University groups that study curling tactics need a machine that delivers stones the same way every time, so that a planned shot can be compared with the real one. They need a wheeled curling robot with an arm. It drives up behind a stone, takes its handle, pushes it down the sheet, sets it turning and lets go before the line. Between shots the arm carries small instruments. Each robot is set up for one group and one rink. The group fits its own computer and sensors and rewires them often, so these must stay within reach.

The robot works on pebbled ice near 0 °C, in drips and melt water. It turns on the spot, and it is lifted over the boards by two people.

| Need | Target or limit |
|---|---|
| Yearly volume | 5 |
| Stone (given) | 280 mm across, 19 kg, slid and never lifted |
| Handle (given) | 28 mm thick, its axis 190 mm over the ice |
| Push at the handle | 20 N without slipping |
| Top speed | 3 m/s |
| Run-up with the stone | 10 m at most to top speed |
| Stopping from top speed | within 4 m |
| Turn given to the stone | 40°/s or more, either way |
| Arm's reach from its shoulder | 800 mm or more |
| Load in the hand | 1.3 kg, held at full reach |
| Uneven ground | 10 mm under one wheel, all wheels still on the ground |
| Arm after loss of power | sinks at 15°/s at most |
| Length and width over the wheels | 700 × 650 mm |
| Mass without the stone | 40 kg |
| Supply | 24 V battery |
| Group's computer (given) | mini-ITX, 170 mm square, 19 V, 25 W |

## Design

**What the ice allows**

Grip sets the drive, not motor power. I assume a friction of 0.15 for rubber on ice, still to be tested. A 32 kg robot can then push with 32 × 9.81 × 0.15 = 47 N, if every wheel drives. Robot and stone weigh 51 kg, so without the stone's slight friction they gain 0.92 m/s² and reach 3 m/s in 3² / (2 × 0.92) = 4.9 m. The stone takes 19 × 0.92 = 17 N of that, plus about 2 N of sliding friction, just inside the 20 N limit. With two driven wheels the run-up doubles to 9.8 m, and slightly slicker ice would break the 10 m limit.

| Choice | Taken | Set aside, and why |
|---|---|---|
| Drive | four hub motors, skid-steered | two driven wheels: 9.8 m of run-up |
| Wheel hanging | a sprung rocker each | rigid axles: a 10 mm bump can lift a wheel and its share of the grip |
| Stone handling | six-axis arm | fixed pusher with a turntable: no 800 mm reach for instruments |
| Arm joints | three large, three small | small throughout: 3.6 N m where the shoulder needs 16 |
| Grip | pinch with straight tips | wrapped fingers: they draw the hand down onto the stone |

**Wheels without gears**

Each wheel needs 47 / 4 × 0.085 = 1.0 N m, and its motor is rated at 4 N m. An 83 × 30 mm outer-rotor motor therefore fits in the rim without gearing. At 2020°/s the 170 mm tyre runs at 3.0 m/s. The axle is fixed and hollow, and the motor's lead leaves through it. The middle of the chassis stays free for the battery.

The rocker is 111 mm long. From ride height, 10° of bump raises the wheel by 111 × (sin 35.7° − sin 25.7°) = 17 mm. The spring presses with 67 N at a lever of 67 mm, against 90.5 mm at the wheel. That gives 50 N a wheel, or about 20 kg of sprung mass. A threaded ring trims it. The price of hub motors is heavy unsprung corners.

**An arm that reaches down to a stone**

The shoulder axis stands 584 mm over the ice, so the handle is 395 mm below it. The upper arm is 410 mm and the forearm 207 mm. Two 60° wrist bends bring the hand upright over the stone. Stretched out, the grasp lies about 910 mm from the shoulder.

| Axis | Needs | Has, rated / peak |
|---|---|---|
| Shoulder, at the stone | 16 N m (estimate), plus 20 N × 0.395 m = 24 N m | 25 / 36 N m |
| Shoulder, 1.3 kg at full reach | 28 N m (estimate), of which 1.3 × 9.81 × 0.91 = 11.6 is the load | 25 / 36 N m |
| Base turn, elbow | less than the shoulder | 25 / 36 N m |
| Forearm roll, with 1.3 kg | 4.6 N m (estimate) | 3.6 / 7 N m |
| Wrist, pushing with 20 N | 20 N × 0.23 m × sin 60° = 4.0 N m at most | 3.6 / 7 N m |
| Hand roll, 40°/s in 1 s | 0.19 kg m² × 0.7 rad/s² = 0.13 N m | 3.6 / 7 N m |

A large joint gives 0.25 N m × 160 × 0.63 = 25 N m. A small one gives 0.06 × 110 × 0.55 = 3.6 N m. Both have the same stack: frameless motor, strain wave reducer, crossed roller bearing and a spoked flange with strain gauges, so that the arm feels the stone. In the large joints four 3 mm dowels carry the peak torque. Each bears 36 / (4 × 0.011) = 820 N, or 116 MPa in shear.

Raising 1.3 kg at full reach takes the shoulder and the forearm roll past their ratings, but under their peaks. Once it is at rest, friction in the reducers helps to hold it. The shoulder's motor then needs at most 28 / 160 = 0.18 N m of its 0.25, and the forearm roll's 4.6 / 110 = 0.04 N m of its 0.06. How warm they get at a standstill is still to be tested.

The arm cannot tip the base. Its 28 N m stands against about 27 kg × 9.81 × 0.22 m = 58 N m over the front wheels.

**Holding a handle without lifting it**

Each finger has a linear drive of 130 N on a 17 mm lever. The pads grip 74 mm from the finger's pivot, so each presses 130 × 17 / 74 = 30 N, and the slope of the crank's slot raises that to about 32 N. Two pads at a friction of 0.6 hold 38 N against the 20 N needed. Contact within 22 mm of the tip's joint makes the tip fold and wrap. The stone is therefore always taken 30 mm beyond that joint.

**Making five a year**

Nothing here repays a hard tool. Sand patterns and core boxes are the only tooling for form.

| Pieces | Material | Process, and what it asks of the shape |
|---|---|---|
| Tub, battery bridge | steel DC01, 1.5 mm | laser and bend; four parallel bends each |
| Side covers, nose, tail, hood | PA12 | powder printing; free facets, 2.5 to 3 mm walls |
| Rims, wheel covers | aluminium 6061-T6 | turning |
| Rockers | aluminium 6061-T6 | milling from plate |
| Axles, rotor shafts | stainless steel 303 | turning; the axles' flats, slots and keyways milled |
| Foot, shoulder, upper arm, forearm | aluminium A356 | sand casting round one core, 3.4 mm walls; seats machined |
| Wrists, palm, fingers | PA12 | powder printing |
| Joint housings, cans, flanges | aluminium 7075-T6 | turning, milling of spokes and lead notches, then drilling in jigs |
| Finger cranks, links | phosphor bronze | laser cutting, holes drilled or reamed |
| Deck | plywood, 18 mm | routing; screws go in anywhere |

The joints sit in their shells with 0.04 mm of play. A casting can be bored to that. A printed shell cannot hold it, so the wrists and the palm get turned aluminium seat rings, bonded in.

Motors, reducers, bearings, slip rings, dampers, battery, wheel drivers, camera and tyres are bought.

**Leads through turning joints**

Supply and bus run inside the arm, through a slip ring in each joint. Three ways of 3 A carry each pole. All axes at peak and both fingers take 3 × 2 + 3 × 0.7 + 2 × 0.45 = 9 A. The first motor is fed ahead of the first slip ring, so at most 7 A pass through one, of the 9 A that it can carry. The arm's 7.5 A fuse passes the full 9 A for minutes only. The camera's lead hangs outside, so the controller holds the turning axes to one full turn.

**Stopping on ice, and an arm without brakes**

The stop button makes the wheels brake at once and the arm hold its place. At 0.15 friction the robot alone needs 2 s and 3 m. With the stone still in its hand it needs 4.9 m, as in the run-up. To stop in 4 m it needs tyres with a friction of 51 × 3² / (2 × 4 × 32 × 9.81) = 0.183, proved on pebbled ice. Until then the controller holds the speed with a stone to 2.7 m/s, which a friction of 0.15 stops in 2.7² / (2 × 0.92) = 4.0 m, and to less if the tested grip is lower. Such a stop lasts 2.7 / 0.92 = 2.9 s, and longer with less grip, so the delay of the power cut must be checked against the tested grip too. After 3 s a timer cuts the power. The arm's supply rail is then laid across a resistor, and the joint motors brake themselves. At 28 N m the shoulder motor drives 0.97 A through 5 Ω and 1.4 V of diodes. That is 6.3 V, or 35 rad/s at the motor and 12.5°/s at the joint.

**Building and reaching into it**

The tub takes the power units, battery, suspension, end panels and covers, and then the wheels. Bridge, base board, lid, rails and deck close it from above. The arm is built from the foot outward, each lead plugged in before the next shell goes on. The computer lies on the deck under a hood, since drips from the arm would fall straight onto a bare board. The hood's rim hangs outside the board's edge, and its sides are open for heat and plugs. Its roof stands 13 mm over the 40 mm fan, which needs 10 mm for a gap as large as its own face. At 345 mm over the ice, the hood stays more than 200 mm below the upper arm when that reaches for a stone. Four thumb screws free it. Charging is at the tail, and the main fuses open under the floor. Changing the battery means taking off deck, rails, lid and bridge, which I accept because it is rare.

**Check against the brief**

| Target | Verdict |
|---|---|
| 5 a year | met: no hard tooling |
| Stone and handle | met: the handle is within reach, about 700 mm from the shoulder of the 910 possible, and the pinch lifts nothing |
| Push 20 N | to be tested: about 38 N of hold, if the pads' friction is as assumed; the wrist may pass its rating, under its peak, for the seconds of a push |
| 3 m/s | met by the motors' rated speed without a stone: 3.0 m/s at 4 N m, and more at the 1.0 they need; missed with one: held to 2.7 m/s until better tyres are proved |
| Run-up 10 m | 4.9 m estimated; grip to be tested |
| Stop in 4 m | missed from 3 m/s with the stone still held: 4.9 m, so the controller holds it to 2.7 m/s, for an estimated 4.0 m; 3 m estimated without it; both to be tested |
| Turn 40°/s | met: 48°/s |
| Reach 800 mm | met: about 910 mm |
| 1.3 kg held at full reach | met by estimate at rest: the shoulder's motor needs 0.18 of its 0.25 N m, the forearm roll's 0.04 of its 0.06; warmth to be tested. Raising it exceeds both joints' ratings, so only short moves, under their peaks |
| 10 mm under one wheel | met: 17 mm of bump travel, and at 4.1 N/mm the bump shifts only 4.1 × 10 / 4 = 10 N of the 50 N on each wheel's spring |
| Sinks at 15°/s at most | 12.5°/s estimated at the shoulder; to be tested on every axis |
| 700 × 650 mm | met: 621 × 580 mm |
| 40 kg | met by estimate: 32 kg; to be weighed |
| 24 V | met: a 24 V, 15 Ah battery |
| Computer | met: mini-ITX spacers and a 19 V, 5 A converter; its sockets, the USB hub and the sensors' junction box are reached without taking off a cover |
| Turning on the spot | met: a wheel skidding on ice asks about 1.0 N m of its motor's 4 |
| Lifting by two people | open: 32 / 2 = 16 kg each by estimate, but the model has no handles yet; they must be added at both ends |
| Drips and melt water | open: the wheels have seals and the computer its hood, but the USB hub's upward sockets lie bare on the deck and need a flap that lifts by hand |

The weak spots are the missing brakes, the arm's fuse, which is rated below its peak current, the camera's outside lead, and the hood's open sides, which let spray reach the computer. Before release the controller must hold the arm's average current below the fuse's 7.5 A, and the hood must get louvred sides with a flap at the sockets, which aren't in the model yet.

The model that follows doesn't yet have the better tyres. A tread that grips pebbled ice at 0.183 or more still has to be found, and it must be proved before the robot is released for 3 m/s with a stone. The robot can't be released at all before the speed limit is set in its controller.

design.py (build123d, millimetres) builds the pieces and their assembly, and ends with product, the parts list, where each made piece names the folder of its shop programs. Its other words: bodies: what moves as one, the first standing still; joins: how the copies of a body hold; joints: a tree, each at 0 in the pose drawn; stops: copies that meet at the end of a range; loops: pins that close a linkage; couples: gears, screws, belts and cables; rolls: how it runs on the floor; springs: their two ends; cables: drawn only; order: each copy with the way it comes from, and how far; show: about six seconds of the product at work; along: threaded on before the wire is fixed; beside: lies by the product; yearly: how many are made in a year; spec: the ratings, loads, sizes and flows of such a product; drives: what moves each axis; tools: tool points with their payload; tolerances: datums, sizes and fits that matter, by piece. Part 1 of 5:

FILE: design.py
"""Curling robot: a skid-steered base on four sprung hub motors, an electronics deck, and a six-axis arm with a two-finger hand."""

import math
from bisect import bisect
from functools import cache
from itertools import accumulate
from types import SimpleNamespace

from build123d import *


# ---------------------------------------------------------------- wheels; z runs outward from a wheel's middle
WHEELBASE, TRACK, TYRE_D, TYRE_W = 451, 490, 170, 90
CORNERS = ((-1, -1), (1, -1), (-1, 1), (1, 1))   # (end, side): the nose is at -x, the left side at -y
TREAD_BLOCKS, TREAD_DEPTH, TREAD_GROOVES = 24, 1.5, (-13, 13)
RIM_D, RIM_BORE, RIM_HALF = 112, 94, 30
RIM_LAND, RIM_LAND_W = 92, 5                       # the shoulder that the magnet ring stops on
HUB_PLUG, HUB_PLUG_D, HUB_PLUG_Z = 8, 14, 41.5     # the breather in the cap: thread, head, and its seat
TYRE_STRETCH, BEAD_SQUEEZE = 3, 1                  # over the rim, and under each bead ring
COVER_FLANGE, COVER_FACE, BEAD_RING_T = 34, 36, 4
RIM_PCD, RIM_SCREWS, RIM_START = 103, 10, 18
HUB_FACE_D, HUB_FACE_Z, HUB_PCD, HUB_CAP_D = 86, 40, 46, 31
SHIELD_D, SHIELD_BORE, SHIELD_T = 70, 18, 2        # on the wheel's inner face
COVER_BORE, CAP_FLANGE_D, CAP_FLANGE_T = 26, 35, 1.5   # the hub face traps the cap by its flange
WHEEL_BEARING, WHEEL_BEARING_Z = (17, 30, 7), 27   # 6903-2RS
WHEEL_SEAL, WHEEL_SEAL_Z = (17, 23, 3), 34.4       # a shaft seal in the dust shield's spigot
LIP_BITE = 0.2                                     # how far a rubber lip is pressed aside
BEARING_PRESS, BEARING_SLIP = 0.01, 0.016          # of a ring that is held, and of the one that floats in each pair
WAVE_GAP, WAVE_SQUEEZE = 0.6, 0.2                  # room for the wave washer on a floating ring, and how far it is pressed
WHEEL_STATOR, WHEEL_STACK = (22, 83), 30           # bore, outside and length
AXLE_SHANK, AXLE_BORE, AXLE_FLAT = 14, 8, 6
STATOR_HUB, STATOR_SHOULDER = 8, 25                # half the hub's length, and what it stops on
KEY_W, KEY_L, KEY_SUNK = 6, 12, 3.5                # DIN 6885 A
AXLE_SHOULDER, AXLE_NUT, AXLE_END = -52, -125, -135
AXLE_FLAT_Z, AXLE_SLOT_Z, AXLE_SLOT_W = (-80, -60), (-24, -10), 8   # the motor's lead leaves by the slot

# ---------------------------------------------------------------- suspension; y counts outward from the middle
PIVOT_X, PIVOT_Z, PIVOT_D, PIVOT_BUSH, PIVOT_Y = 135, 150, 14, 18, (104, 136)
ROCKER_L = math.hypot(WHEELBASE / 2 - PIVOT_X, PIVOT_Z - TYRE_D / 2)
ROCKER_DROOP = math.degrees(math.atan2(PIVOT_Z - TYRE_D / 2, WHEELBASE / 2 - PIVOT_X))
ROCKER_T, ROCKER_BUMP, ROCKER_REBOUND = 24, 10, 5
BUSH_FLANGE, BUSH_FLANGE_T = 22, 2
PIVOT_END = PIVOT_Y[1] + BUSH_FLANGE_T + 0.1
BLOCK_Y = (TRACK / 2 + AXLE_NUT, TRACK / 2 + AXLE_SHOULDER)
ROCKER_PLAN = [(-13, PIVOT_Y[0], 3), (30, PIVOT_Y[0], 10), (52, BLOCK_Y[0], 10), (ROCKER_L + 14, BLOCK_Y[0], 3), (ROCKER_L + 14, BLOCK_Y[1], 3),
               (94, BLOCK_Y[1], 6), (44, PIVOT_Y[1], 10), (-13, PIVOT_Y[1], 3)]
EYE_U, EYE_Y, EYE_W, EYE_D = 85, 136, 10, 12
EYE_BOLT, EYE_BOLT_L, EYE_THREAD, EYE_THREAD_L = 6, 30, 5, 9.5   # a shoulder screw
WINDOW_U, WINDOW_W, WINDOW_R = (66, 97), 11, 3.5
DAMPER_X, DAMPER_Z, DAMPER_POST_D = 200, 200, 8
EYE_X = PIVOT_X + EYE_U * math.cos(math.radians(ROCKER_DROOP))
EYE_Z = PIVOT_Z - EYE_U * math.sin(math.radians(ROCKER_DROOP))
DAMPER_L = math.hypot(EYE_X - DAMPER_X, DAMPER_Z - EYE_Z)
SPRING_SEAT, SPRING_L, SPRING_FREE, SPRING_D, SPRING_WIRE, SPRING_COILS = 31, 52, 61, 22, 2.5, 7   # 67 N as drawn, which carries the sprung mass
DAMPER_D = 16

# ---------------------------------------------------------------- chassis and covers
SHEET, BEND_R, LID_T = 1.5, 1.5, 2
FLOOR_Z, BODY_TOP, TUB_Y, TUB_FLANGE_Y, BODY_Y = 115, 230, 100, 130, 140
TUB_X, TUB_FLOOR_X, TUB_SLANT_Z = 235, 205, (122, 195)
TUB_TOP, FLOOR_TOP, TUB_INSIDE = BODY_TOP - LID_T, FLOOR_Z + SHEET, TUB_Y - SHEET
COVER_WALL, END_WALL, SEAM = 2.5, 3, (1, 0.5)    # a seam's width and depth
FRONT_COVER = [(-264, 230), (46, 230), (46, 176), (20, 152), (0, 124), (-132, 122), (-211, 164), (-256, 186)]
REAR_COVER = [(47, 230), (255, 230), (247, 213), (182, 205), (170, 186), (166, 160), (163, 125), (96, 112), (92, 172), (47, 176)]
NOSE_TOP, NOSE_CORNER, CREST, WAIST = (-264, BODY_Y + 3, 230), (-256, 154, 186), (-89, 175, 179), (46, 166, 191)
FRONT_FACETS = [((-150, BODY_Y + 3, 230), (46, BODY_Y + 3, 230), CREST), (NOSE_TOP, CREST, NOSE_CORNER), (CREST, WAIST, (0, 147, 124)), (CREST, NOSE_CORNER, (-132, 150, 122))]
BAND_Y, BAND_Z = 168, (192, 168)                 # the upright facet of the rear cover
REAR_FACETS = [((0, BODY_Y + 3, 230), (255, BODY_Y + 3, 230), (100, BAND_Y, BAND_Z[0])), ((0, BAND_Y, 0), (100, BAND_Y, 0), (0, BAND_Y, 100))]
REAR_SEAM = ((103, 231), (115, 193))             # across the top facet of the rear cover
HAUNCH = (158, 184, 152)                         # the rear cover's lower panel flares out to this point
HAUNCH_FACETS = [((92, BAND_Y, BAND_Z[1]), (170, BAND_Y, BAND_Z[1] + 6), HAUNCH), ((92, BAND_Y, BAND_Z[1]), HAUNCH, (96, 154, 112)), (HAUNCH, (96, 154, 112), (163, 166, 125))]
FRONT_POSTS, REAR_POSTS, POST_D = ((-168, 210), (20, 208), (-100, 166)), ((70, 208), (168, 216), (118, 178)), 11   # pegged into the tub's walls
PEG_D, PEG_HOLE = 4.2, 4.8   # the holes are ISO 273 coarse, since printed pegs 188 apart scatter
FRONT_LUGS, REAR_LUGS, COVER_LUG, COVER_SCREW_Y = (-187, 5), (102, 187), (12, 5), 111   # screwed under the tub's flange from below
BROW, BROW_X = [(70, 169), (45, 158), (-45, 158), (-70, 169)], (247, 261)   # the step in the crease across the nose
TAPE, TAPE_XS = (22, 40, 0.6), (72, 17)            # over the leads on the left flank
NOSE_SIDE = [(279, 230), (277, 220), (272, 203), (262, 168), (248, 160), (222, 122), (212, 115)]
TAIL_SIDE = [(256, 230), (256, 198), (244, 188), (232, 160), (217, 122), (212, 115)]
END_FRONT = [(84, 115), (TUB_Y, 128), (TUB_Y, 150), (138, 168), (138, 230)]
END_SCREWS, END_TAB = ((225, 214), (218, 180)), 9
LIGHT_BAR, LIGHT_Z, LIGHT_X = (216, 8, 8), 211, 275     # length, height, depth; its middle and its face
CORNER_LAMP, CORNER_LAMP_Y, CORNER_LAMP_Z = (28, 22, 12), 126, 205   # it reaches round the corner
LAMP_WAY, DECK_WAY_Z = (251, 208), 207                  # where leads pass the tabs
BUTTON_Z, STOP_Y, RESET_Y, SWITCH_Y, CHARGE_Y = 213, 64, 30, -2, -32   # on the tail
DECK_PLUG_X, DECK_PLUG_YS, PANEL_NUT_H = 245, (-118, -72), 2.5         # power and signals; their codings differ
BATTERY, BATTERY_PAD = (150, 193, 66), 2
BRIDGE_W, BRIDGE_FOOT, BRIDGE_SCREW_Y = 96, 22, 32
BRIDGE_TOP, BRIDGE_X = FLOOR_TOP + BATTERY[2] + BATTERY_PAD + SHEET, BATTERY[0] / 2 + 0.3 + SHEET
BRIDGE_SCREWS = [(end * (BRIDGE_X + 13), side * BRIDGE_SCREW_Y) for end, side in CORNERS]
BASE_BOARD, BASE_BOARD_R, BASE_BOARD_HOLES, BOARD_T, STANDOFF_H = (110, 76), 3, (100, 66), 1.6, 8
BASE_SOCKETS = {"battery": (-38, 28), "contactor": (34, 32), "stop button": (46, 23), "reset button": (46, 14), "main switch": (38, 5), "deck power": (43, -21), "deck signals": (34, -8),
                "front driver": (-48, 0), "rear driver": (48, 0), "front brake": (-30, -31), "rear brake": (28, -31), "light bar": (-40, 11), "left lamp": (-40, -20), "right lamp": (-40, 20)}
DRIVER, DRIVER_X, DRIVER_HOLES = (70, 84, 20), 160, (56, 70)
CONTACTOR_AT, BRAKE_RELAYS, UNIT_HOLES = (100, 72), ((-100, -72), (100, -72)), 18
FUSE_AT, FUSE_BOX, FUSE_HOLES, FUSE_NECK = (-107, 72), (52, 40, 22), 44, 30        # its neck and cap stand out under the floor
GROMMETS, GROMMET_HOLE, MOTOR_CABLE = [(end * 178, side * 66) for end, side in CORNERS], 12, 5
JUNCTION_X, JUNCTION_Z, JUNCTION_SCREWS = (26, 90), (98, 156), ((82, 150), (82, 140))

# ---------------------------------------------------------------- deck
RAIL_X, RAIL_Y, RAIL_W, RAIL_H, RAIL_SCREW_XS = (-178, 232), 115, 40, 15, (-150, 25, 205)
SLOT_ASIDE, SLOT_MOUTH, SLOT_W, SLOT_LIP, SLOT_DEPTH = 11, 6.2, 11, 2, 8
RAIL_CAP_T = 3
DECK_X, DECK_Y, DECK_T, DECK_Z = (-243, 232), 135, 18, BODY_TOP + RAIL_H
DECK_TOP = DECK_Z + DECK_T
DECK_SCREWS = [(x, side * (RAIL_Y - SLOT_ASIDE)) for side in (-1, 1) for x in (-120, 120)]
RISER, RISER_Y, PLATE_X, PLATE_Y, PLATE_T, PLATE_BOLT_XS = 30, 52, (-26, 146), 68, 8, (-10, 130)
PLATE_Z = DECK_TOP + RISER
PLATE_BOLTS = [(x, side * RISER_Y) for side in (-1, 1) for x in PLATE_BOLT_XS]
POST_SEAT, POST_FLANGE, POST_BORE, POST_H, POST_PCD, LOCK_Z = 66, 72, 40, 40, 53, 26
COMPUTER_X, COMPUTER_SIZE, SPACER_H, BOARD_POST_H = -153, 170, 33, 12
ITX_HOLES = ((6.35, 10.16), (163.83, 33.02), (6.35, 165.1), (163.83, 165.1))   # mini-ITX: along the edge with the sockets, and away from it
COMPUTER_HOLES = [(COMPUTER_SIZE / 2 - b, COMPUTER_SIZE / 2 - a) for a, b in ITX_HOLES]
COMPUTER_Z = DECK_TOP + SPACER_H
HOOD, HOOD_POST_H, HOOD_BOSS = (185, 175, 8), 45, (11, 2)   # its posts leave the fan 12.6 of air; the bosses keep puddles from the screw holes
HOOD_Z = COMPUTER_Z + BOARD_T + HOOD_POST_H                 # the underside of its roof
AERIALS, AERIAL_L = ((-62, 38), (-44, 48)), 130   # along the computer's edge, lean
CONVERTER_AT, CONVERTER, RELAY_AT, RELAY_BOX, EAR = (195, -84), (74, 62, 32), (182, 5), (56, 60, 44), 8
CONVERTER_FINS, CONVERTER_RIB, CONVERTER_SHOULDER = 12, 2, 4   # the fins run on down both flanks as ribs, but for a land over each ear
HUB_AT, USB_HUB = (-15, -102), (96, 30, 16)
GUARD_X, GUARD_BOX_X, GUARD_TOP = (41, 172), (72, 156), 271

# ---------------------------------------------------------------- arm
ARM_X, FOOT_Z = 76, 309
FOOT_H, SHOULDER_H, UPPER_ARM, FOREARM = 156.75, 118.75, 410, 207.3
SHOULDER_ASIDE, FOREARM_ASIDE = 3, 12.8          # of the column and the forearm, from the plane of rings 2 and 3
WRIST_LEG, WRIST_BEND = 42.8, 60
POSE = (6, 80, 61, 11, 136, 78)
SHELL_WALL, NYLON_WALL, SEAT_PLAY, JOINT_GAP = 3.4, 2.5, 0.04, 0.5
COLLAR, LEDGE, LEDGE_T = 12, 2, 4                # length of a shell's seat on an actuator, and the ledge that it stops on
COLLAR_RELIEF = 10.3                             # the cutter's way round a collar
SEAT_RING_H, SPIGOT_D, SPIGOT_TOP, GLUE_PLAY = 14, 56.6, 20, 0.2   # the metal seat that is bonded in each end of a nylon shell
DOME, DOME_MID, DOME_FULL = 46, 8, 2.6
RING_WALL, RING_LIP, RING_SLIT, RING_GRIP = 1.5, 1.5, 0.6, 0.12
RING_PEG_TIP, RING_PEG_ROOT, RING_PEG_IN = 1.5, 2.6, 1.1   # a ring's pegs reach so far under the shell's skin, into the seat screws' key sockets
SEAT_SCREW_Z, SEAT_SCREW_ANGLES = 6, (45, 135, 225, 315)

# Skins, as rows along the link: x, y0, y1, z0, z1, fullness, widest line. A joint's dome points to +z.
FOOT_ROWS = [(0, -36, 36, -36, 36, 2, 0), (8, -39, 39, -39, 39, 2, 0), (24, -40, 40, -40, 41, 2, 0), (50, -40, 40, -40, 43, (2.3, 2), 0),
             (72, -40, 40, -40, 46, (2.7, 2), 0), (100, -40, 40, -40, 46, (2.7, 2), 0), (124, -41, 41, -41, 42, 2, 0), (146, -41, 41, -41, 41, 2, 0)]
SHOULDER_ROWS = [(0, -41, 41, 2, DOME, DOME_FULL, DOME_MID), (44, -39, 39, 9, 45, (2.4, 2.2), 17), (56, -37, 37, 9, 45, (2.3, 2), 19),
                 (66, -36, 36, -1, 45, 2.2, 15), (74, -37, 37, -18, 44, 2.1, 10), (83, -39, 39, -32, 44, 2, 5), (94, -41, 41, -37, 44, 2, 3), (108, -41, 41, -38, 44, 2, 3)]
UPPER_ARM_ROWS = [(0, -41, 41, 2, DOME, DOME_FULL, DOME_MID), (44, -38, 38, 11, 48, 2.5, 20), (90, -35, 35, 11, 52, 2.4, 29),
                  (140, -32, 32, 12, 54, 2.4, 33), (180, -31, 31, 12, 54, 2.4, 33), (UPPER_ARM / 2, -31, 31, 12, 54, 2.4, 33)]
FOREARM_ROWS = [(0, -41, 41, 2, DOME, DOME_FULL, DOME_MID), (46, -36, 36, 9, 46, 2.5, 18), (80, -31, 31, 7, 45, 2.3, 24), (120, -28, 28, -2, 44, 2.1, 21),
                (160, -29, 29, -13, 44, 2, 15), (185, -31, 31, -18, 44, 2, 13), (197, -31, 31, -18, 44, 2, 13)]
WRIST_ROWS = [(7, 31), (18, 31), (30, 30), (WRIST_LEG, 29.5)]    # along a leg, radius
PALM_ROWS = [(9, -31, 31, -31, 31, 2, 0), (24, -32, 32, -31, 31, 2, 0), (45, -39, 39, -33, 33, 2.2, 0), (70, -50, 50, -34, 34, 2.5, 0),
             (90, -56, 56, -32, 32, 2.8, 0), (98, -55, 55, -30, 30, 2.8, 0), (108, -50, 50, -24, 24, 2.8, 0)]

FOOT_SEAM_Z, FOOT_SEAM_LEAN = 34, 14   # the seam round the foot rises toward the back

# Actuators: one stack along z for both sizes, with +z the output. A large one has a longer motor, and its stack stands ahead of the joint's gap
# Large: 0.25 N m x 160 x 0.63 = 25 N m, and 36 at 2 A. The shoulder needs 16 N m as drawn and at the stone, and 24 when it pushes with 20 N.
LARGE = SimpleNamespace(name="Large", seat=74.5, shell=83, ring_w=23, nose=63.5, cross=(40, 51), spline=60, cup=43.5, boss=27, spline_pcd=54, cup_pcd=19.5, flange_pcd=31, bevel=2,
                        screws=8, dowels=4, stator=(46, 29), coil=(30, 42.5, 3), longer=6, ahead=8, can=49, seat_screw=8, spoke=3.2, flange_top=21.5, ratio=160, rated=25, peak=36, speed=36)
SMALL = SimpleNamespace(name="Small", seat=58, shell=63, ring_w=20, nose=49, cross=(30, 41), spline=50, cup=36, boss=24.5, spline_pcd=44, cup_pcd=18.5, flange_pcd=22, bevel=0.8,
                        screws=4, dowels=0, stator=(35, 22), coil=(24.5, 32, 2.5), longer=0, ahead=0, can=38.5, seat_screw=6, spoke=1, flange_top=19.5, ratio=110, rated=3.6, peak=7, speed=48)
SIZES = (LARGE, LARGE, LARGE, SMALL, SMALL, SMALL)

CAN_FLANGE, SPLINE_Z, CUP_TOP, CROSS_Z, RETAINER_TOP, FLANGE_WEB = -13, (-8, -3), 4.5, (6.5, 11.5), 13.5, (16, 19.5)
PLATE_BACK, STATOR_Z, CAN_BACK = -10, (-25, -15), -32.5          # the stator's length is that of its laminations
COIL_GAP, HALL_RING = 0.75, 1                                    # air round the coil heads; the front one carries a ring with Hall sensors and thermistor
ROTOR_BEARING, ROTOR_BEARING_ZS = (15, 21, 4), (-14.5, -29.5)    # 6702-2RS
SHAFT_Z, SHAFT_BORE, MAGNET_SEAT, TUBE_D, TUBE_BORE = (-29.9, -5.2), 11.4, 17, 11, 9.2
GENERATOR_TOP, V_RING = -4, (3, 4.5)                             # a V-10A on the tube shuts the gap to the shaft: its height, and its fitted width
RETAINER_SCREWS, SPLINE_START = 8, 22.5
DOWEL_D, DOWEL_L, DOWEL_PCD, DOWEL_FIT = 3, 16, 22, 0.02         # tight in the hub; at 36 N m each of the four bears 820 N, 116 MPa in shear
CUP_BORE, CUP_DOWEL_PLAY, DOWEL_POSITION = TUBE_D + 1, 0.05, 0.02   # the bore centres the bought cup; its dowel holes leave room for the scatter of both patterns
SPOKES, SPOKE_ROOT, SPOKE_FILLET = 8, 2, 1.5                     # they begin so far outside the output bearing's bore
GAUGE = (2, 3, 0.2)
PILOT_D, PILOT_H, PILOT_PLAY = 15, 2, 0.02
DRAW, SEAL_GAP = 0.15, 0.15                                      # retainer and flange clamp the output bearing before they seat
CLAMP_WALL, O_RING, O_RING_ROOM = 1.5, 1, (0.85, 1.4)            # the O-ring on the clamp ring seals that bearing; depth and width of its groove
ENCODER_D, ENCODER_Z, SENSOR_R = 18, (-34.4, -31.4), 10.8   # the sensor beside this ring sees 50 to 130 mT
BOARD_GAP, CAN_MOUTH = 2.5, 19
DRIVE_BOARD_Z = CAN_BACK - BOARD_GAP - BOARD_T   # the face with the sockets; the chips face the motor
DRIVE_BOARD_D, DRIVE_BOARD_FLAT, DRIVE_BOARD_PCD, DRIVE_BOARD_SCREWS = 46, 19.5, 31, 3
LEAD_NOTCH, LEAD_NOTCH_R, LEAD_NOTCH_UP = 10, 18.6, 2.5   # in the can, for the motor's plugs: its width, its centre, and how far it runs up the stator's seat
CAPSULE_D, CAPSULE_Z, STEM_D = 12.5, (7, 25), 5   # the slip ring in the hub, and the sleeve on its inner leads
DRIVE_SOCKETS = {"inlet": (180, 14.45), "slip ring": (300, 14.45), "motor": (60, 12)}   # angle and radius; all take their plugs from the side
RING_ASIDE = {"power": 4.6, "data": -7.6}   # the slip ring's sockets, of six and two poles; their plugs pass the hub's tube edgewise
ARM_BOARD_D, ARM_BOARD_PCD, ARM_BOARD_Z = 62, 52, POST_H + BOARD_POST_H   # controller on the post, in the foot
ARM_SOCKETS = {"bus": (-14, 0), "power": (13, 0), "USB": (14, -11)}
PANEL_X, PANEL_T, PANEL_W, POWER_Z, USB_Z = 43, 5, 18, 82, 110   # sockets in an oval recess at the back of the foot

# ---------------------------------------------------------------- hand; z runs from ring 6 to the finger tips, and they open along y
PALM_FLOOR, PALM_EDGE = (83, 90), [(60, 93), (44, 98), (22, 107), (13, 106), (5, 98), (0, 96)]
KNUCKLE_HALF, KNUCKLE_ROOF, KNUCKLE_SCREW_Y = 14.5, 96, 40
KNUCKLE_SEAM_Y, KNUCKLE_SEAM_Z = (36, 55), 102   # the seam round each finger's root: its start and its floor, and its height
KNUCKLE_EDGE = [(54, 90, 1), (56, 98, 8), (54, 114, 3), (36, 125, 8), (24, 116, 3), (14, 124, 4)]
FINGER_Y, FINGER_Z, FINGER_HALF, FINGER_L, TIP_Y, TIP_HUB, TIP_HUB_HALF = 36, 115, 11, 44, 2, 9, 10.4
PALM_SCOOP, PALM_SCOOP_R = ((58, 52), (49, 100)), 24   # the hollow between the fingers' roots: its axis in x and z
FINGER_PIN, SMALL_PIN, LINK_PIN, PIN_GRIP, PIN_PLAY, PIN_LEAD_IN = 4, 3, 2, 0.08, 0.25, 0.4   # the last three in printed holes
FINGER_OPEN, FINGER_SHUT, TIP_FOLD, GRASP_Z = 45, 22, 50, 160   # the pads meet at 18 degrees; the rest takes up the play and squeezes
PHALANX_ROWS = [(-13, -9, 9, -4, 6, 3, 1), (-8, -11, 11, -8, 12, (3, 5), 1), (0, -11, 11, -9, 15, (3, 5), 1), (14, -11, 11, -9, 15, (3, 5), 1),
                (30, -11, 11, -9, 13, (3, 5), 0), (FINGER_L, -11, 11, -9, 10, (3.5, 5), 0)]
TIP_ROWS = [(0, -11, 11, -11, 8, (3.5, 5), -2), (14, -11, 11, -11, 6, (3, 5), -3), (28, -11, 11, -11, 1, (3, 5), -5), (37, -10, 10, -11, -3, (3, 5), -7), (42, -7, 7, -11, -6, 3, -8)]
PAD, PAD_LAND, PAD_ZS = (18, 30, 3), 0.2, (21, 20.5)
SIDE_PAD, SIDE_PAD_X, SIDE_PADS = (8, 20, 1.5), 9.7, ((-3.5, 21), (-6, 21))   # ovals on both sides of each segment
TIP_SPRING_Y, TIP_SPRING_Z, TIP_SPRING_D, TIP_SPRING_WIRE, TIP_SPRING_COILS, TIP_SPRING_FREE = -5.2, (32, 54), 5, 0.5, 10, 25.5
LEVER, LEVER_RISE, DRIVE_D, DRIVE_L, DRIVE_ROD, DRIVE_HOLES = 17, 9, 16, 52, 6, 11
DRIVE_FOLD, DRIVE_FOLD_ANGLE, DRIVE_PLAY = 14, 24, 0.75   # a drive's motor lies beside its screw, turned aside to pass the other's
# The drive's rod turns a crank on the finger's pin, and a link from the crank pushes a lug on the tip. What touches the finger within 22 of the tip's joint is wrapped.
# The stone's handle is pinched at 30: the tip stays straight on its stop, each pad presses 32 N, and nothing draws the hand down onto the stone.
CRANK_ARM, CRANK_T, CRANK_X, CRANK_SLOT, FORK_HALF = 12, 2, 3.2, (15, 23.5), 5.5
LUG_ARM, LUG_ANGLE, LUG_D, LINK_T, LINK_EYES, LINK_WAY = 4.5, -28, 5.6, 3, (5.6, 4.6), 1.9
LUG = (LUG_ARM * math.cos(math.radians(LUG_ANGLE)), LUG_ARM * math.sin(math.radians(LUG_ANGLE)))
LINK_END = (TIP_Y + LUG[0], FINGER_L + LUG[1])
LINK_L, LINK_ANGLE = math.dist((CRANK_ARM, 0), LINK_END), math.degrees(math.atan2(LINK_END[1], LINK_END[0] - CRANK_ARM))
ROD_PIN_Z = FINGER_Z - LEVER * math.tan(math.radians(LEVER_RISE))
HAND_BOARD_D, HAND_BOARD_BORE, HAND_BOARD_PCD, HAND_BOARD_Z = 46, 14, 38, 30          # the leads pass through its middle
HAND_SOCKETS = {"inlet": (90, 14.45), "finger 1": (245, 16), "finger 2": (295, 16)}   # on the face toward the wrist
BRACKET_Z, BRACKET_REACH, BRACKET_HALF = (-2, 9), 104, 45
CLAMP_GAP, CLAMP_EAR, CLAMP_SCREW_Y = 0.5, 7, 40   # the gap stays open, so that the screws squeeze the ring
TONGUE_X, TONGUE_W, TONGUE_SCREW_Z = (34.8, 39.8), 14, 34   # screwed to a boss on the palm, it fixes the camera's aim
CAMERA, CAMERA_X, CAMERA_HOLES = (25, 90, 25), 88, 45

# ---------------------------------------------------------------- the stone that it plays
STONE_AT, STONE_D, STONE_H, HANDLE_Z, HANDLE_D = (-764, 60), 280, 132, 190, 28
APPROACH, CURL = 264, 40   # how far the robot drives up to it, and how far the hand turns it


# ================================================================ modelling aids
def section(x, y0, y1, z0, z1, n, mid):
    """The outline across X at x: y0 to y1 wide at height mid, z0 to z1 high. n: 2 an ellipse, 3 full; (above, below) if they differ."""
    y, half, edges = (y0 + y1) / 2, (y1 - y0) / 2, []
    for high, power in zip((z1 - mid, z0 - mid), n if isinstance(n, tuple) else (n, n)):
        turns = [k * math.pi / 400 for k in range(401)]
        rise = [abs(math.sin(t)) ** (2 / power) if 0 < k < 400 else 0 for k, t in enumerate(turns)]
        fine = [Vector(x, y + half * math.copysign(abs(math.cos(t)) ** (2 / power), math.cos(t)), mid + high * r) for t, r in zip(turns, rise)]
        run = [0, *accumulate((b - a).length for a, b in zip(fine, fine[1:]))]
        spots = [(bisect(run, s := run[-1] * k / 12) - 1, s) for k in range(1, 12)]
        points = [fine[0], *(fine[i] + (fine[i + 1] - fine[i]) * ((s - run[i]) / (run[i + 1] - run[i])) for i, s in spots), fine[-1]]
        ways = [Vector(0, 0, way * high).normalized() * (run[-1] / 12) for way in (1, -1)]
        edges.append(Edge.make_spline(points, ways, parameters=list(range(13)), scale=False))
    return Wire(edges)


def domed(row, depth):
    """Rows that close a skin ahead of row: round in plan, and as full in height as it is across."""
    x, y0, y1, z0, z1, n, mid = row
    out = []
    for f in (0.12, 0.2, 0.3, 0.4, 0.5, 0.6, 0.7, 0.8, 0.87, 0.93, 0.97, 0.99, 1):
        high = (1 - (1 - f * f) ** (n / 2)) ** (1 / n)
        out.append((x - depth * math.sqrt(1 - f * f), y0 * f, y1 * f, mid + (z0 - mid) * high, mid + (z1 - mid) * high, 2 + (n - 2) * f, mid))
    return out


def even(rows):
    """Rows at even steps, on curves that pass through the given ones and never overshoot them."""
    flat = [(*r[:5], *(r[5] if isinstance(r[5], tuple) else (r[5], r[5])), r[6]) for r in rows]
    steps = [math.hypot(b[0] - a[0], max(abs(v - u) for u, v in zip(a[1:5], b[1:5]))) for a, b in zip(flat, flat[1:])]
    rates = [[(v - u) / h for u, v in zip(a, b)] for a, b, h in zip(flat, flat[1:], steps)]
    slopes = [rates[0], *([2 * p * q / (p + q) if p * q > 0 else 0 for p, q in zip(a, b)] for a, b in zip(rates, rates[1:])), rates[-1]]
    out, count = [], min(max(round(sum(steps) / 8), 14), 32)
    for i in range(count):
        s, k = i * sum(steps) / (count - 1), 0
        while k < len(steps) - 1 and s > steps[k]:
            s, k = s - steps[k], k + 1
        t, h = s / steps[k], steps[k]
        r = [(1 + 2 * t) * (1 - t) ** 2 * a + t * (1 - t) ** 2 * h * p + t * t * (3 - 2 * t) * b + t * t * (t - 1) * h * q
             for a, b, p, q in zip(flat[k], flat[k + 1], slopes[k], slopes[k + 1])]
        out.append((*r[:5], (r[5], r[6]), r[7]))
    return out


def skin(rows, wall=0, domes=0, at=Plane.XY):
    """A smooth solid along X through rows; with wall, the room inside it, which runs past its open ends. One dome closes its start; with two it is mirrored about its last row."""
    if wall:
        near = [[rows[j] for j in (k - 1, k + 1) if 0 <= j < len(rows)] for k in range(len(rows))]
        rows = [(r[0], *(r[i] + wall * max(math.hypot(1, (b[i] - r[i]) / (b[0] - r[0])) for b in others) * (1 if i % 2 else -1) for i in range(1, 5)), *r[5:]) for r, others in zip(rows, near)]
        rows = [(*r[:5], (r[5][0] if isinstance(r[5], tuple) else r[5], 1.5), r[6]) if k and r[6] - r[3] < 2 * wall else r for k, r in enumerate(rows)]   # keeps the wall round a flat underside
        rows = [(rows[0][0] - (not domes), *rows[0][1:]), *rows[1:-1], (rows[-1][0] + (domes < 2), *rows[-1][1:])]
    rows = even(domed(rows[0], rows[0][2]) + rows[1:] if domes else rows)
    if domes == 2:
        rows += [(2 * rows[-1][0] - r[0], *r[1:]) for r in rows[-2::-1]]
    return Solid.make_loft([at * section(*r) for r in rows])


def broken(corners):
    """A closed outline with each corner (a, b, c) chamfered by c."""
    points = []
    for before, here, after in zip(corners[-1:] + corners[:-1], corners, corners[1:] + corners[:1]):
        for other in (before, after) if len(here) > 2 else (None,):
            share = here[2] / math.dist(here[:2], other[:2]) if other else 0
            points.append(tuple(here[i] + share * (other[i] - here[i]) if other else here[i] for i in (0, 1)))
    return points


def outline(corners, plane=Plane.XZ):
    """A sketch through corners; on the usual plane they are (radius, z) of a turned section."""
    return plane * Face(Wire.make_polygon(broken(list(corners))))


def rounded(corners, plane=Plane.XY):
    """A sketch through corners (a, b, radius)."""
    face = Face(Wire.make_polygon([c[:2] for c in corners]))
    for c in corners:
        if len(c) > 2:
            face = face.fillet_2d(c[2], [face.vertices().sort_by_distance(c[:2])[0]])
    return plane * face


def annulus(bore, outside, z0, z1, edge=0):
    return [(d / 2, z, edge) if edge else (d / 2, z) for d, z in ((bore, z0), (outside, z0), (outside, z1), (bore, z1))]


def revolved(section, place=Location()):
    return Solid.revolve(outline(section), 360, Axis.Z).moved(place)


def disc(d, z0, z1, place=Location()):
    return revolved(annulus(0, d, z0, z1), place)


def rod(d, at, along, length, mode=Mode.ADD):
    add(Solid.make_cylinder(d / 2, length, Plane(at, z_dir=along)), mode=mode)


def block(xs, ys, zs, mode=Mode.ADD):
    low = Vector(min(xs), min(ys), min(zs))
    add(Solid.make_box(*(Vector(max(xs), max(ys), max(zs)) - low), Plane(low)), mode=mode)


def hole(at, along, d, depth, **more):
    """A hole from the face at `at`. More: tap (the thread), tap_depth, countersink, ream, blind."""
    return dict(at=tuple(at), along=tuple(along), d=d, depth=depth, **more)


def drill(holes):
    """Cuts holes in the piece that is being built."""
    tools = []
    for h in holes:
        r, depth, sink = h.get("ream", h.get("tap", h["d"])) / 2, h["depth"], h.get("countersink", 0) / 2
        mouth = [(0, -1), (sink, -1), (sink, 0), (r, sink - r)] if sink else [(0, -1), (r, -1)]
        thread = [(r, h["tap_depth"]), (h["d"] / 2, h["tap_depth"])] if "tap_depth" in h else []
        tip = h["d"] / 2 if thread else r
        shape = outline([*mouth, *thread, (tip, depth), (0, depth + 0.6 * tip * h.get("blind", False))])
        tools.append(Solid.revolve(shape, 360, Axis.Z).moved(Plane(h["at"], z_dir=h["along"]).location))
    add(tools, mode=Mode.SUBTRACT)


def polar(pcd, count, z, start=0):
    return [(pcd / 2 * math.cos(a), pcd / 2 * math.sin(a), z) for a in (math.radians(start + 360 * k / count) for k in range(count))]


def facing(at, along):
    """The place whose z axis points along."""
    return Plane(at, z_dir=along).location


UP, DOWN = (0, 0, 1), (0, 0, -1)
ALONG_Z = Plane((0, 0, 0), x_dir=UP, z_dir=(1, 0, 0))   # a skin's rows run up z, and its z is x


# ================================================================ standard parts
def key_socket(across, top, depth):
    with BuildSketch(Plane.XY.offset(top)) as hexagon:
        RegularPolygon(across / 2, 6, major_radius=False)
    extrude(hexagon.sketch, -depth, mode=Mode.SUBTRACT)


@cache
def standard(name):
    """A screw, nut, washer, pin or insert by its catalogue name."""
    kind, size = name.split()
    d, length = ([float(v) for v in size.lstrip("M").split("x")] + [0])[:2]
    r = d / 2
    shank = [(0, -length), (r, -length, 0.12 * d)]
    with BuildPart() as part:
        if kind == "ISO4762":
            head, key = {2: (3.8, 1.5), 2.5: (4.5, 2), 3: (5.5, 2.5), 4: (7, 3), 5: (8.5, 4), 6: (10, 5), 8: (13, 6)}[d]
            revolve(outline([*shank, (r, 0), (head / 2, 0), (head / 2, d, 0.1 * d), (0, d)]), Axis.Z)
            key_socket(key, d, 0.55 * d)
        elif kind == "ISO7380":
            head, key = {3: (5.7, 2), 4: (7.6, 2.5), 5: (9.5, 3), 6: (10.5, 4), 8: (14, 5)}[d]
            revolve(outline([*shank, (r, 0), (head / 2, 0), (head / 2, 0.08 * d), (0.45 * head, 0.22 * d), (0.34 * head, 0.43 * d), (0.2 * head, 0.55 * d), (0, 0.55 * d)]), Axis.Z)
            key_socket(key, 0.55 * d, 0.35 * d)
        elif kind in ("ISO10642", "WOOD"):
            head = 2.24 * d if kind == "ISO10642" else 2 * d
            point = shank if kind == "ISO10642" else [(0, -length), (0.15, -length), (r, 1.2 * d - length)]
            revolve(outline([*point, (r, r - head / 2), (head / 2, 0), (0, 0)]), Axis.Z)
            key_socket({3: 2, 4: 2.5, 5: 3, 6: 4}[d], 0, 0.4 * d)
        elif kind == "ISO4026":
            revolve(outline([*shank, (r, 0), (0, 0)]), Axis.Z)
            key_socket(r, 0, r)
        elif kind in ("ISO4035", "ISO7040"):
            across, high = {6: (10, 5.2), 14: (21, 7)}[d]
            with BuildSketch() as nut:
                RegularPolygon(across / 2, 6, major_radius=False)
                Circle(r, mode=Mode.SUBTRACT)
            extrude(nut.sketch, high)
            if kind == "ISO7040":
                revolve(outline([(r, high), (4.7, high), (4.7, 7, 0.7), (r, 7)]), Axis.Z)
        else:
            collar_d, shank_d, high = {3: (6.3, 4.2, 1.5), 4: (7.9, 5.4, 2)}.get(d, (0, 0, 0))
            sections = {"ISO2338": lambda: [(0, 0), (r, 0, 0.1 * d), (r, length, 0.1 * d), (0, length)],
                        "ISO7089": lambda: annulus(*{5: (5.3, 10, 0, 1), 6: (6.4, 12, 0, 1.6)}[d]), "ISO7093": lambda: annulus(d + 0.4, 3 * d, 0, {6: 1.6, 8: 2}[d]),
                        "INSERT": lambda: annulus(d, d + 1, -length, 0), "STANDOFF": lambda: annulus(d, shank_d, 0, length),
                        "CLINCH": lambda: [(r, -0.9), (shank_d / 2, -0.9), (shank_d / 2, 0), (collar_d / 2, 0), (collar_d / 2, high), (r, high)]}
            revolve(outline(sections[kind]()), Axis.Z)
    return part.part


def turned(section, holes=()):
    """A piece that is one turned section, with the holes that are drilled in it afterwards."""
    with BuildPart() as piece:
        revolve(outline(section), Axis.Z)
        if holes:
            drill(holes)
    return piece.part


def race(bore, outside, width, gap=0):
    r = (bore + 0.32 * (outside - bore)) / 2 + gap
    return [(r, 0.3 * width), (r - 0.6, 0.4 * width), (r - 0.6, 0.6 * width), (r, 0.7 * width)]


def inner_ring(bore, outside, width):
    groove = race(bore, outside, width)
    return turned([(bore / 2, 0), (groove[0][0], 0), *groove, (groove[0][0], width), (bore / 2, width)])


def outer_ring(bore, outside, width):
    balls = race(bore, outside, width, 0.05)
    return turned([(balls[0][0], 0.3), *balls, (balls[0][0], width - 0.3), (outside / 2 - 1.2, width - 0.3), (outside / 2 - 1.2, width), (outside / 2, width),
                   (outside / 2, 0), (outside / 2 - 1.2, 0), (outside / 2 - 1.2, 0.3)])


def wave_washer(bore, outside):
    """In its gap from z = 0 up, as high as it is when free."""
    return turned(annulus(bore, outside, -WAVE_SQUEEZE / 2, WAVE_GAP + WAVE_SQUEEZE / 2))


def o_ring(bore):
    with BuildPart() as ring:
        Torus((bore + O_RING) / 2, O_RING / 2)
    return ring.part


def case(size, edge=2, holes=(), fins=0):
    """The box of a bought unit, standing on z = 0, with cooling fins across its top."""
    with BuildPart() as unit:
        Box(*size, align=(Align.CENTER, Align.CENTER, Align.MIN))
        fillet(unit.edges().filter_by(Axis.Z), edge)
        if fins:
            with Locations((0, 0, size[2])), GridLocations((size[0] - 6) / fins, 0, fins, 1):
                Box((size[0] - 6) / fins / 2, size[1], size[2] * 0.8, mode=Mode.SUBTRACT)
        if holes:
            drill(holes)
    return unit.part


def grid(size, z=0):
    return [(end * size[0] / 2, side * size[1] / 2, z) for end, side in CORNERS]


# ================================================================ wheels
RIM_SECTION = [*annulus(RIM_BORE, RIM_D, -RIM_HALF, RIM_HALF, 0.5), (RIM_BORE / 2, -WHEEL_STACK / 2), (RIM_LAND / 2, -WHEEL_STACK / 2),
               (RIM_LAND / 2, -WHEEL_STACK / 2 - RIM_LAND_W), (RIM_BORE / 2, -WHEEL_STACK / 2 - RIM_LAND_W)]
RIM_HOLES = [hole(p, (0, 0, -side), 2.5, 13, tap=3, tap_depth=10.5, blind=True) for side in (1, -1) for p in polar(RIM_PCD, RIM_SCREWS, side * RIM_HALF, RIM_START)]
LIP_Z = WHEEL_BEARING_Z + WHEEL_BEARING[2]
WHEEL_SEAT = (WHEEL_BEARING[1] - BEARING_PRESS) / 2
MOTOR_COVER_SECTION = [(WHEEL_SEAT, WHEEL_BEARING_Z, 0.4), (RIM_BORE / 2 - 0.02, WHEEL_BEARING_Z, 0.5), (RIM_BORE / 2 - 0.02, RIM_HALF), (RIM_D / 2 - 0.5, RIM_HALF), (RIM_D / 2 - 0.5, COVER_FLANGE),
                       (45.4, COVER_FLANGE), (45.4, COVER_FACE, 0.5), (COVER_BORE / 2, COVER_FACE, 0.3), (COVER_BORE / 2, LIP_Z), (WHEEL_SEAT, LIP_Z)]
MOTOR_COVER_HOLES = [*(hole(p, DOWN, 3.4, 4) for p in polar(RIM_PCD, RIM_SCREWS, COVER_FLANGE, RIM_START)), *(hole(p, DOWN, 4.2, 9, tap=5) for p in polar(HUB_PCD, 3, COVER_FACE, 180))]
SHIELD_SECTION = [(WHEEL_SEAL[1] / 2, WHEEL_SEAL_Z, 0.3), (COVER_BORE / 2 - 0.02, WHEEL_SEAL_Z, 0.3), (COVER_BORE / 2 - 0.02, COVER_FACE), (SHIELD_D / 2, COVER_FACE), (SHIELD_D / 2, COVER_FACE + SHIELD_T),
                  (SHIELD_BORE / 2, COVER_FACE + SHIELD_T), (SHIELD_BORE / 2, WHEEL_SEAL_Z + WHEEL_SEAL[2]), (WHEEL_SEAL[1] / 2, WHEEL_SEAL_Z + WHEEL_SEAL[2])]
SHIELD_HOLES = [hole(p, DOWN, 5.3, SHIELD_T) for p in polar(HUB_PCD, 3, COVER_FACE + SHIELD_T, 180)]
BEAD_RING_SECTION = annulus(91.2, 119, COVER_FLANGE, COVER_FLANGE + BEAD_RING_T)
BEAD_RING_HOLES = [hole(p, DOWN, 3.4, BEAD_RING_T) for p in polar(RIM_PCD, RIM_SCREWS, COVER_FLANGE + BEAD_RING_T, RIM_START)]
CAP_SEAT = COVER_FACE + CAP_FLANGE_T
HUB_FACE_SECTION = [(CAP_FLANGE_D / 2, COVER_FACE, 0.3), (HUB_FACE_D / 2, COVER_FACE), (HUB_FACE_D / 2, 41), (41, 43), (37, 43), (32, HUB_FACE_Z), (HUB_CAP_D / 2, HUB_FACE_Z, 0.3),
                    (HUB_CAP_D / 2, CAP_SEAT), (CAP_FLANGE_D / 2, CAP_SEAT)]
HUB_FACE_HOLES = [hole(p, DOWN, 5.5, HUB_FACE_Z - COVER_FACE) for p in polar(HUB_PCD, 3, HUB_FACE_Z, 180)]
HUB_CAP_SECTION = [(0, COVER_FACE), (CAP_FLANGE_D / 2 - 0.15, COVER_FACE), (CAP_FLANGE_D / 2 - 0.15, CAP_SEAT), (HUB_CAP_D / 2 - 0.08, CAP_SEAT), (HUB_CAP_D / 2 - 0.08, 43, 1),
                   (HUB_PLUG_D / 2 + 1, 43), (HUB_PLUG_D / 2 + 1, HUB_PLUG_Z), (0, HUB_PLUG_Z)]
HUB_CAP_HOLES = [hole((0, 0, HUB_PLUG_Z), DOWN, HUB_PLUG - 1, HUB_PLUG_Z - COVER_FACE, tap=HUB_PLUG, pitch=1)]
WHEEL_JOURNAL, FLOATING_JOURNAL, INNER_RING_SHOULDER = WHEEL_BEARING[0] / 2 + 0.004, (WHEEL_BEARING[0] - BEARING_SLIP) / 2, 10.5   # the outer bearing floats on the axle
AXLE_SECTION = [(AXLE_BORE / 2, AXLE_END, 0.7), (AXLE_SHANK / 2 - 0.015, AXLE_END, 1), (AXLE_SHANK / 2 - 0.015, AXLE_SHOULDER), (WHEEL_JOURNAL, AXLE_SHOULDER, 0.2), (WHEEL_JOURNAL, -WHEEL_BEARING_Z),
                (INNER_RING_SHOULDER, -WHEEL_BEARING_Z), (INNER_RING_SHOULDER, 2 - WHEEL_BEARING_Z), (STATOR_SHOULDER / 2, 2 - WHEEL_BEARING_Z, 0.3), (STATOR_SHOULDER / 2, -STATOR_HUB, 0.3),
                (WHEEL_STATOR[0] / 2 + 0.015, -STATOR_HUB), (WHEEL_STATOR[0] / 2 + 0.015, STATOR_HUB + 1, 0.3), (INNER_RING_SHOULDER, STATOR_HUB + 1), (INNER_RING_SHOULDER, WHEEL_BEARING_Z - WAVE_GAP),
                (FLOATING_JOURNAL, WHEEL_BEARING_Z - WAVE_GAP), (FLOATING_JOURNAL, LIP_Z, 0.5), (AXLE_BORE / 2, LIP_Z)]
KEY_FLOOR, SLOT_FLOOR = WHEEL_STATOR[0] / 2 - KEY_SUNK, 2


def make_tyre():
    r, w, bead = TYRE_D / 2, TYRE_W / 2, 60
    with BuildPart() as tyre:
        half = [((RIM_D - TYRE_STRETCH) / 2, COVER_FLANGE + BEAD_SQUEEZE), (bead, COVER_FLANGE + BEAD_SQUEEZE), (bead, w - 4), (bead + 5, w, 5), (r - 7, w - 1, 8), (r, w - 13, 16)]
        revolve(rounded([*half, *((c[0], -c[1], *c[2:]) for c in reversed(half))], Plane.XZ), Axis.Z)
        for z in TREAD_GROOVES:
            revolve(outline(annulus(TYRE_D - 2 * TREAD_DEPTH, TYRE_D + 2, z - 1.5, z + 1.5)), Axis.Z, mode=Mode.SUBTRACT)
        for z, start, lean in ((25, 0, 20), (0, 180 / TREAD_BLOCKS, -20), (-25, 0, 20)):
            with PolarLocations(r + 1 - TREAD_DEPTH / 2, TREAD_BLOCKS, start), Locations((0, 0, z)):
                Box(2 + TREAD_DEPTH - 0.4, 2.5, 20, rotation=(lean, 0, 0), mode=Mode.SUBTRACT)
    return tyre.part


def make_rim():
    return turned(RIM_SECTION, RIM_HOLES)


def make_motor_cover():
    return turned(MOTOR_COVER_SECTION, MOTOR_COVER_HOLES)


def make_dust_shield():
    return turned(SHIELD_SECTION, SHIELD_HOLES)


def make_wheel_seal():
    """Its greased lip points outward, against melt water."""
    lip, seat, wide = WHEEL_SEAL[0] / 2 - LIP_BITE, WHEEL_SEAL[1] / 2 + 0.1, WHEEL_SEAL[2]
    return turned([(lip + 1, 0), (seat, 0), (seat, wide, 0.3), (seat - 1, wide), (seat - 1, 1), (lip + 1.4, 1), (lip + 0.6, wide - 0.4), (lip, wide - 0.8)])


def make_bead_ring():
    return turned(BEAD_RING_SECTION, BEAD_RING_HOLES)


def make_hub_face():
    return turned(HUB_FACE_SECTION, HUB_FACE_HOLES)


def make_hub_cap():
    return turned(HUB_CAP_SECTION, HUB_CAP_HOLES)


def make_hub_plug():
    with BuildPart() as plug:
        revolve(outline([(0, -5), (HUB_PLUG / 2, -5, 0.5), (HUB_PLUG / 2, 0), (HUB_PLUG_D / 2, 0), (HUB_PLUG_D / 2, 1.5, 0.4), (0, 1.5)]), Axis.Z)
        key_socket(5, 1.5, 4)
    return plug.part


def along_axle(x, zs, wide, grown=0):
    """A round-ended outline that lies along the axle, x from its axis."""
    return Plane.YZ.offset(x) * Pos(0, sum(zs) / 2) * SlotOverall(zs[1] - zs[0] + 2 * grown, wide + 2 * grown, rotation=90)


LEAD_SLOT, KEYWAY = along_axle(SLOT_FLOOR, AXLE_SLOT_Z, AXLE_SLOT_W), along_axle(KEY_FLOOR, (-KEY_L / 2, KEY_L / 2), KEY_W)
SLOT_LINING = along_axle(AXLE_BORE / 2, AXLE_SLOT_Z, AXLE_SLOT_W, 0.2) - along_axle(AXLE_BORE / 2, AXLE_SLOT_Z, AXLE_SLOT_W, -1)


def make_axle():
    with BuildPart() as axle:
        revolve(outline(AXLE_SECTION), Axis.Z)
        block((AXLE_FLAT, AXLE_SHANK), (-AXLE_SHANK, AXLE_SHANK), AXLE_FLAT_Z, Mode.SUBTRACT)
        for cut in (LEAD_SLOT, KEYWAY):
            extrude(cut, STATOR_SHOULDER, mode=Mode.SUBTRACT)
    return axle.part


def make_stator_key():
    with BuildPart() as key:
        extrude(KEYWAY, KEY_W)
    return key.part


def make_slot_grommet():
    with BuildPart() as grommet:
        extrude(SLOT_LINING, (STATOR_SHOULDER - AXLE_BORE) / 2)
    return grommet.part


def make_lead_bush():
    """It grips the lead where that leaves the axle, and keeps water out of the motor."""
    return turned([(MOTOR_CABLE / 2, -2), (6, -2, 0.6), (6, 0), (AXLE_BORE / 2 + 0.3, 0), (AXLE_BORE / 2 + 0.3, 8, 0.6), (MOTOR_CABLE / 2, 8)])


def make_wheel_stator():
    """Hub, web, and a lamination stack of 27 wound teeth."""
    bore, outside, half = WHEEL_STATOR[0] / 2, WHEEL_STATOR[1] / 2, WHEEL_STACK / 2
    with BuildPart() as stator:
        side = [(bore, STATOR_HUB), (17, STATOR_HUB), (17, 2), (26, 2), (26, half + 4, 2), (outside - 3, half + 4, 2), (outside - 3, half), (outside, half)]
        revolve(outline([*side, *((c[0], -c[1], *c[2:]) for c in reversed(side))]), Axis.Z)
        with PolarLocations(outside, 27):
            Box(4, 2, WHEEL_STACK + 10, mode=Mode.SUBTRACT)
        block((0, KEY_FLOOR + KEY_W + 0.3), (-KEY_W / 2 - 0.01, KEY_W / 2 + 0.01), (-STATOR_HUB, STATOR_HUB), Mode.SUBTRACT)
    return stator.part

def make_wheel_magnets():
    return turned(annulus(WHEEL_STATOR[1] + 1.2, RIM_BORE - 0.06, -WHEEL_STACK / 2, WHEEL_STACK / 2))


# ================================================================ suspension
ROCKER_HOLES = [hole((0, PIVOT_Y[1], 0), (0, -1, 0), PIVOT_BUSH - 0.5, PIVOT_Y[1] - PIVOT_Y[0], ream=PIVOT_BUSH, countersink=PIVOT_BUSH + 1.2),
                hole((ROCKER_L, BLOCK_Y[1], 0), (0, -1, 0), AXLE_SHANK - 0.5, BLOCK_Y[1] - BLOCK_Y[0], ream=AXLE_SHANK, countersink=AXLE_SHANK + 0.6),
                hole((EYE_U, BLOCK_Y[0], 0), (0, 1, 0), EYE_BOLT - 0.2, EYE_BOLT_L + 1, ream=EYE_BOLT, blind=True),
                hole((EYE_U, BLOCK_Y[0], 0), (0, 1, 0), 4.2, EYE_BOLT_L + EYE_THREAD_L + 5, tap=EYE_THREAD, tap_depth=EYE_BOLT_L + EYE_THREAD_L + 2, blind=True),
                hole((ROCKER_L + 14, TRACK / 2 + sum(AXLE_FLAT_Z) / 2, 0), (-1, 0, 0), 5, 12, tap=6)]
ROCKER_WINDOW = [(u, EYE_Y + side * WINDOW_W / 2, WINDOW_R) for u, side in ((WINDOW_U[0], -1), (WINDOW_U[1], -1), (WINDOW_U[1], 1), (WINDOW_U[0], 1))]
PIVOT_SLEEVE_SECTION = [(4.2, TUB_Y), (11, TUB_Y, 0.5), (11, PIVOT_Y[0] - 0.1, 0.5), (PIVOT_D / 2 - 0.02, PIVOT_Y[0] - 0.1), (PIVOT_D / 2 - 0.02, PIVOT_END, 0.3), (4.2, PIVOT_END)]
DAMPER_POST_SECTION = [(2.65, TUB_Y), (8, TUB_Y, 0.5), (8, TUB_Y + 6), (6, TUB_Y + 14), (6, EYE_Y - EYE_W / 2 - 0.1, 0.3), (DAMPER_POST_D / 2 - 0.02, EYE_Y - EYE_W / 2 - 0.1),
                       (DAMPER_POST_D / 2 - 0.02, EYE_Y + EYE_W / 2 + 0.1, 0.3), (2.65, EYE_Y + EYE_W / 2 + 0.1)]
PIVOT_BAR_D, DAMPER_BAR_D = 20, 14
PIVOT_BAR_HOLES = [hole((0, 0, side * TUB_INSIDE), (0, 0, -side), 6.8, 24, tap=8, tap_depth=20, blind=True) for side in (-1, 1)]
DAMPER_BAR_HOLES = [hole((0, 0, side * TUB_INSIDE), (0, 0, -side), 4.2, 21, tap=5, tap_depth=18, blind=True) for side in (-1, 1)]


def damper_length(bump):
    lean = math.radians(ROCKER_DROOP - bump)
    return math.dist((DAMPER_X, DAMPER_Z), (PIVOT_X + EYE_U * math.cos(lean), PIVOT_Z - EYE_U * math.sin(lean)))


DAMPER_STROKE, DAMPER_SAG = DAMPER_L - damper_length(ROCKER_BUMP), damper_length(-ROCKER_REBOUND) - DAMPER_L
DAMPER_BOTTOM = SPRING_SEAT + DAMPER_STROKE + 2
PISTON_Z, PISTON_H = DAMPER_BOTTOM + 5 + DAMPER_SAG, 5


def make_rocker():
    with BuildPart() as rocker:
        extrude(rounded(ROCKER_PLAN), ROCKER_T / 2, both=True)
        extrude(rounded(ROCKER_WINDOW), ROCKER_T, both=True, mode=Mode.SUBTRACT)
        drill(ROCKER_HOLES)
    return rocker.part


def make_pivot_sleeve():
    return turned(PIVOT_SLEEVE_SECTION)


def make_pivot_bush():
    seat, top = (PIVOT_BUSH + 0.03) / 2, PIVOT_Y[1] + BUSH_FLANGE_T
    return turned([(PIVOT_D / 2, PIVOT_Y[0], 0.3), (seat, PIVOT_Y[0], 0.3), (seat, PIVOT_Y[1]), (BUSH_FLANGE / 2, PIVOT_Y[1]), (BUSH_FLANGE / 2, top, 0.3), (PIVOT_D / 2, top, 0.3)])


def make_eye_bolt():
    r, end = EYE_BOLT / 2 - 0.01, -EYE_BOLT_L - EYE_THREAD_L
    with BuildPart() as bolt:
        revolve(outline([(0, end), (EYE_THREAD / 2, end, 0.6), (EYE_THREAD / 2, -EYE_BOLT_L), (r, -EYE_BOLT_L), (r, 0), (5, 0), (5, 4.5, 0.5), (0, 4.5)]), Axis.Z)
        key_socket(3, 4.5, 2.5)
    return bolt.part


def make_damper_post():
    return turned(DAMPER_POST_SECTION)


def make_pivot_bar():
    return turned([(0, -TUB_INSIDE), (PIVOT_BAR_D / 2, -TUB_INSIDE), (PIVOT_BAR_D / 2, TUB_INSIDE), (0, TUB_INSIDE)], PIVOT_BAR_HOLES)


def make_damper_bar():
    return turned([(0, -TUB_INSIDE), (DAMPER_BAR_D / 2, -TUB_INSIDE), (DAMPER_BAR_D / 2, TUB_INSIDE), (0, TUB_INSIDE)], DAMPER_BAR_HOLES)


def damper_eye(z, bore):
    rod(EYE_D, (0, -EYE_W / 2, z), (0, 1, 0), EYE_W)
    rod(bore, (0, -EYE_W, z), (0, 1, 0), 2 * EYE_W, Mode.SUBTRACT)


def make_damper_body():
    """From the lower eye at z = 0; the piston runs between the two ends of the bore."""
    top, bottom, roof = SPRING_SEAT + SPRING_L, DAMPER_BOTTOM, PISTON_Z + PISTON_H + DAMPER_STROKE
    with BuildPart() as body:
        revolve(outline([(2.55, bottom), (DAMPER_D / 2, bottom, 1), (DAMPER_D / 2, top + 6, 1), (4, top + 6), (4, DAMPER_L - 4), (0, DAMPER_L - 4),
                         (0, roof), (6, roof), (6, PISTON_Z - DAMPER_SAG), (2.55, PISTON_Z - DAMPER_SAG)]), Axis.Z)
        damper_eye(DAMPER_L, DAMPER_POST_D + 0.02)
    return body.part


def make_damper_rod():
    with BuildPart() as piece:
        revolve(outline([(0, 4), (4, 4), (4, SPRING_SEAT - 8), (12, SPRING_SEAT - 2), (12, SPRING_SEAT), (8, SPRING_SEAT), (8, SPRING_SEAT + 1.5), (2.5, SPRING_SEAT + 1.5),
                         (2.5, PISTON_Z), (5.95, PISTON_Z), (5.95, PISTON_Z + PISTON_H), (0, PISTON_Z + PISTON_H)]), Axis.Z)
        damper_eye(0, EYE_BOLT + 0.06)
    return piece.part


def make_preload_ring():
    return turned(annulus(DAMPER_D, SPRING_D + 2, SPRING_SEAT + SPRING_L, SPRING_SEAT + SPRING_L + 4, 0.3))


def make_road_spring():
    return turned(annulus(SPRING_D - 2 * SPRING_WIRE, SPRING_D, 0, SPRING_L))


# ================================================================ chassis
def bent_strip(corners, thickness, plane):
    """The section of a bent sheet whose middle runs through corners, which meet at right angles."""
    sides = []
    for side in (1, -1):
        points = []
        for k, here in enumerate(corners):
            ways = [(Vector(b) - Vector(a)).normalized() for a, b in zip(corners[max(k - 1, 0):k + 1], corners[max(k - 1, 0) + 1:k + 2])]
            spot = Vector(here) + sum((Vector(-w.Y, w.X) for w in ways), Vector()) * (side * thickness / 2)
            bend = (BEND_R + thickness * (ways[0].cross(ways[1]).Z * side < 0),) if len(ways) > 1 else ()
            points.append((spot.X, spot.Y, *bend))
        sides += points[::side]
    return rounded(sides, plane)


def hat(brim, wall, brim_z, crown_z):
    return [(-brim, brim_z), (-wall, brim_z), (-wall, crown_z), (wall, crown_z), (wall, brim_z), (brim, brim_z)]
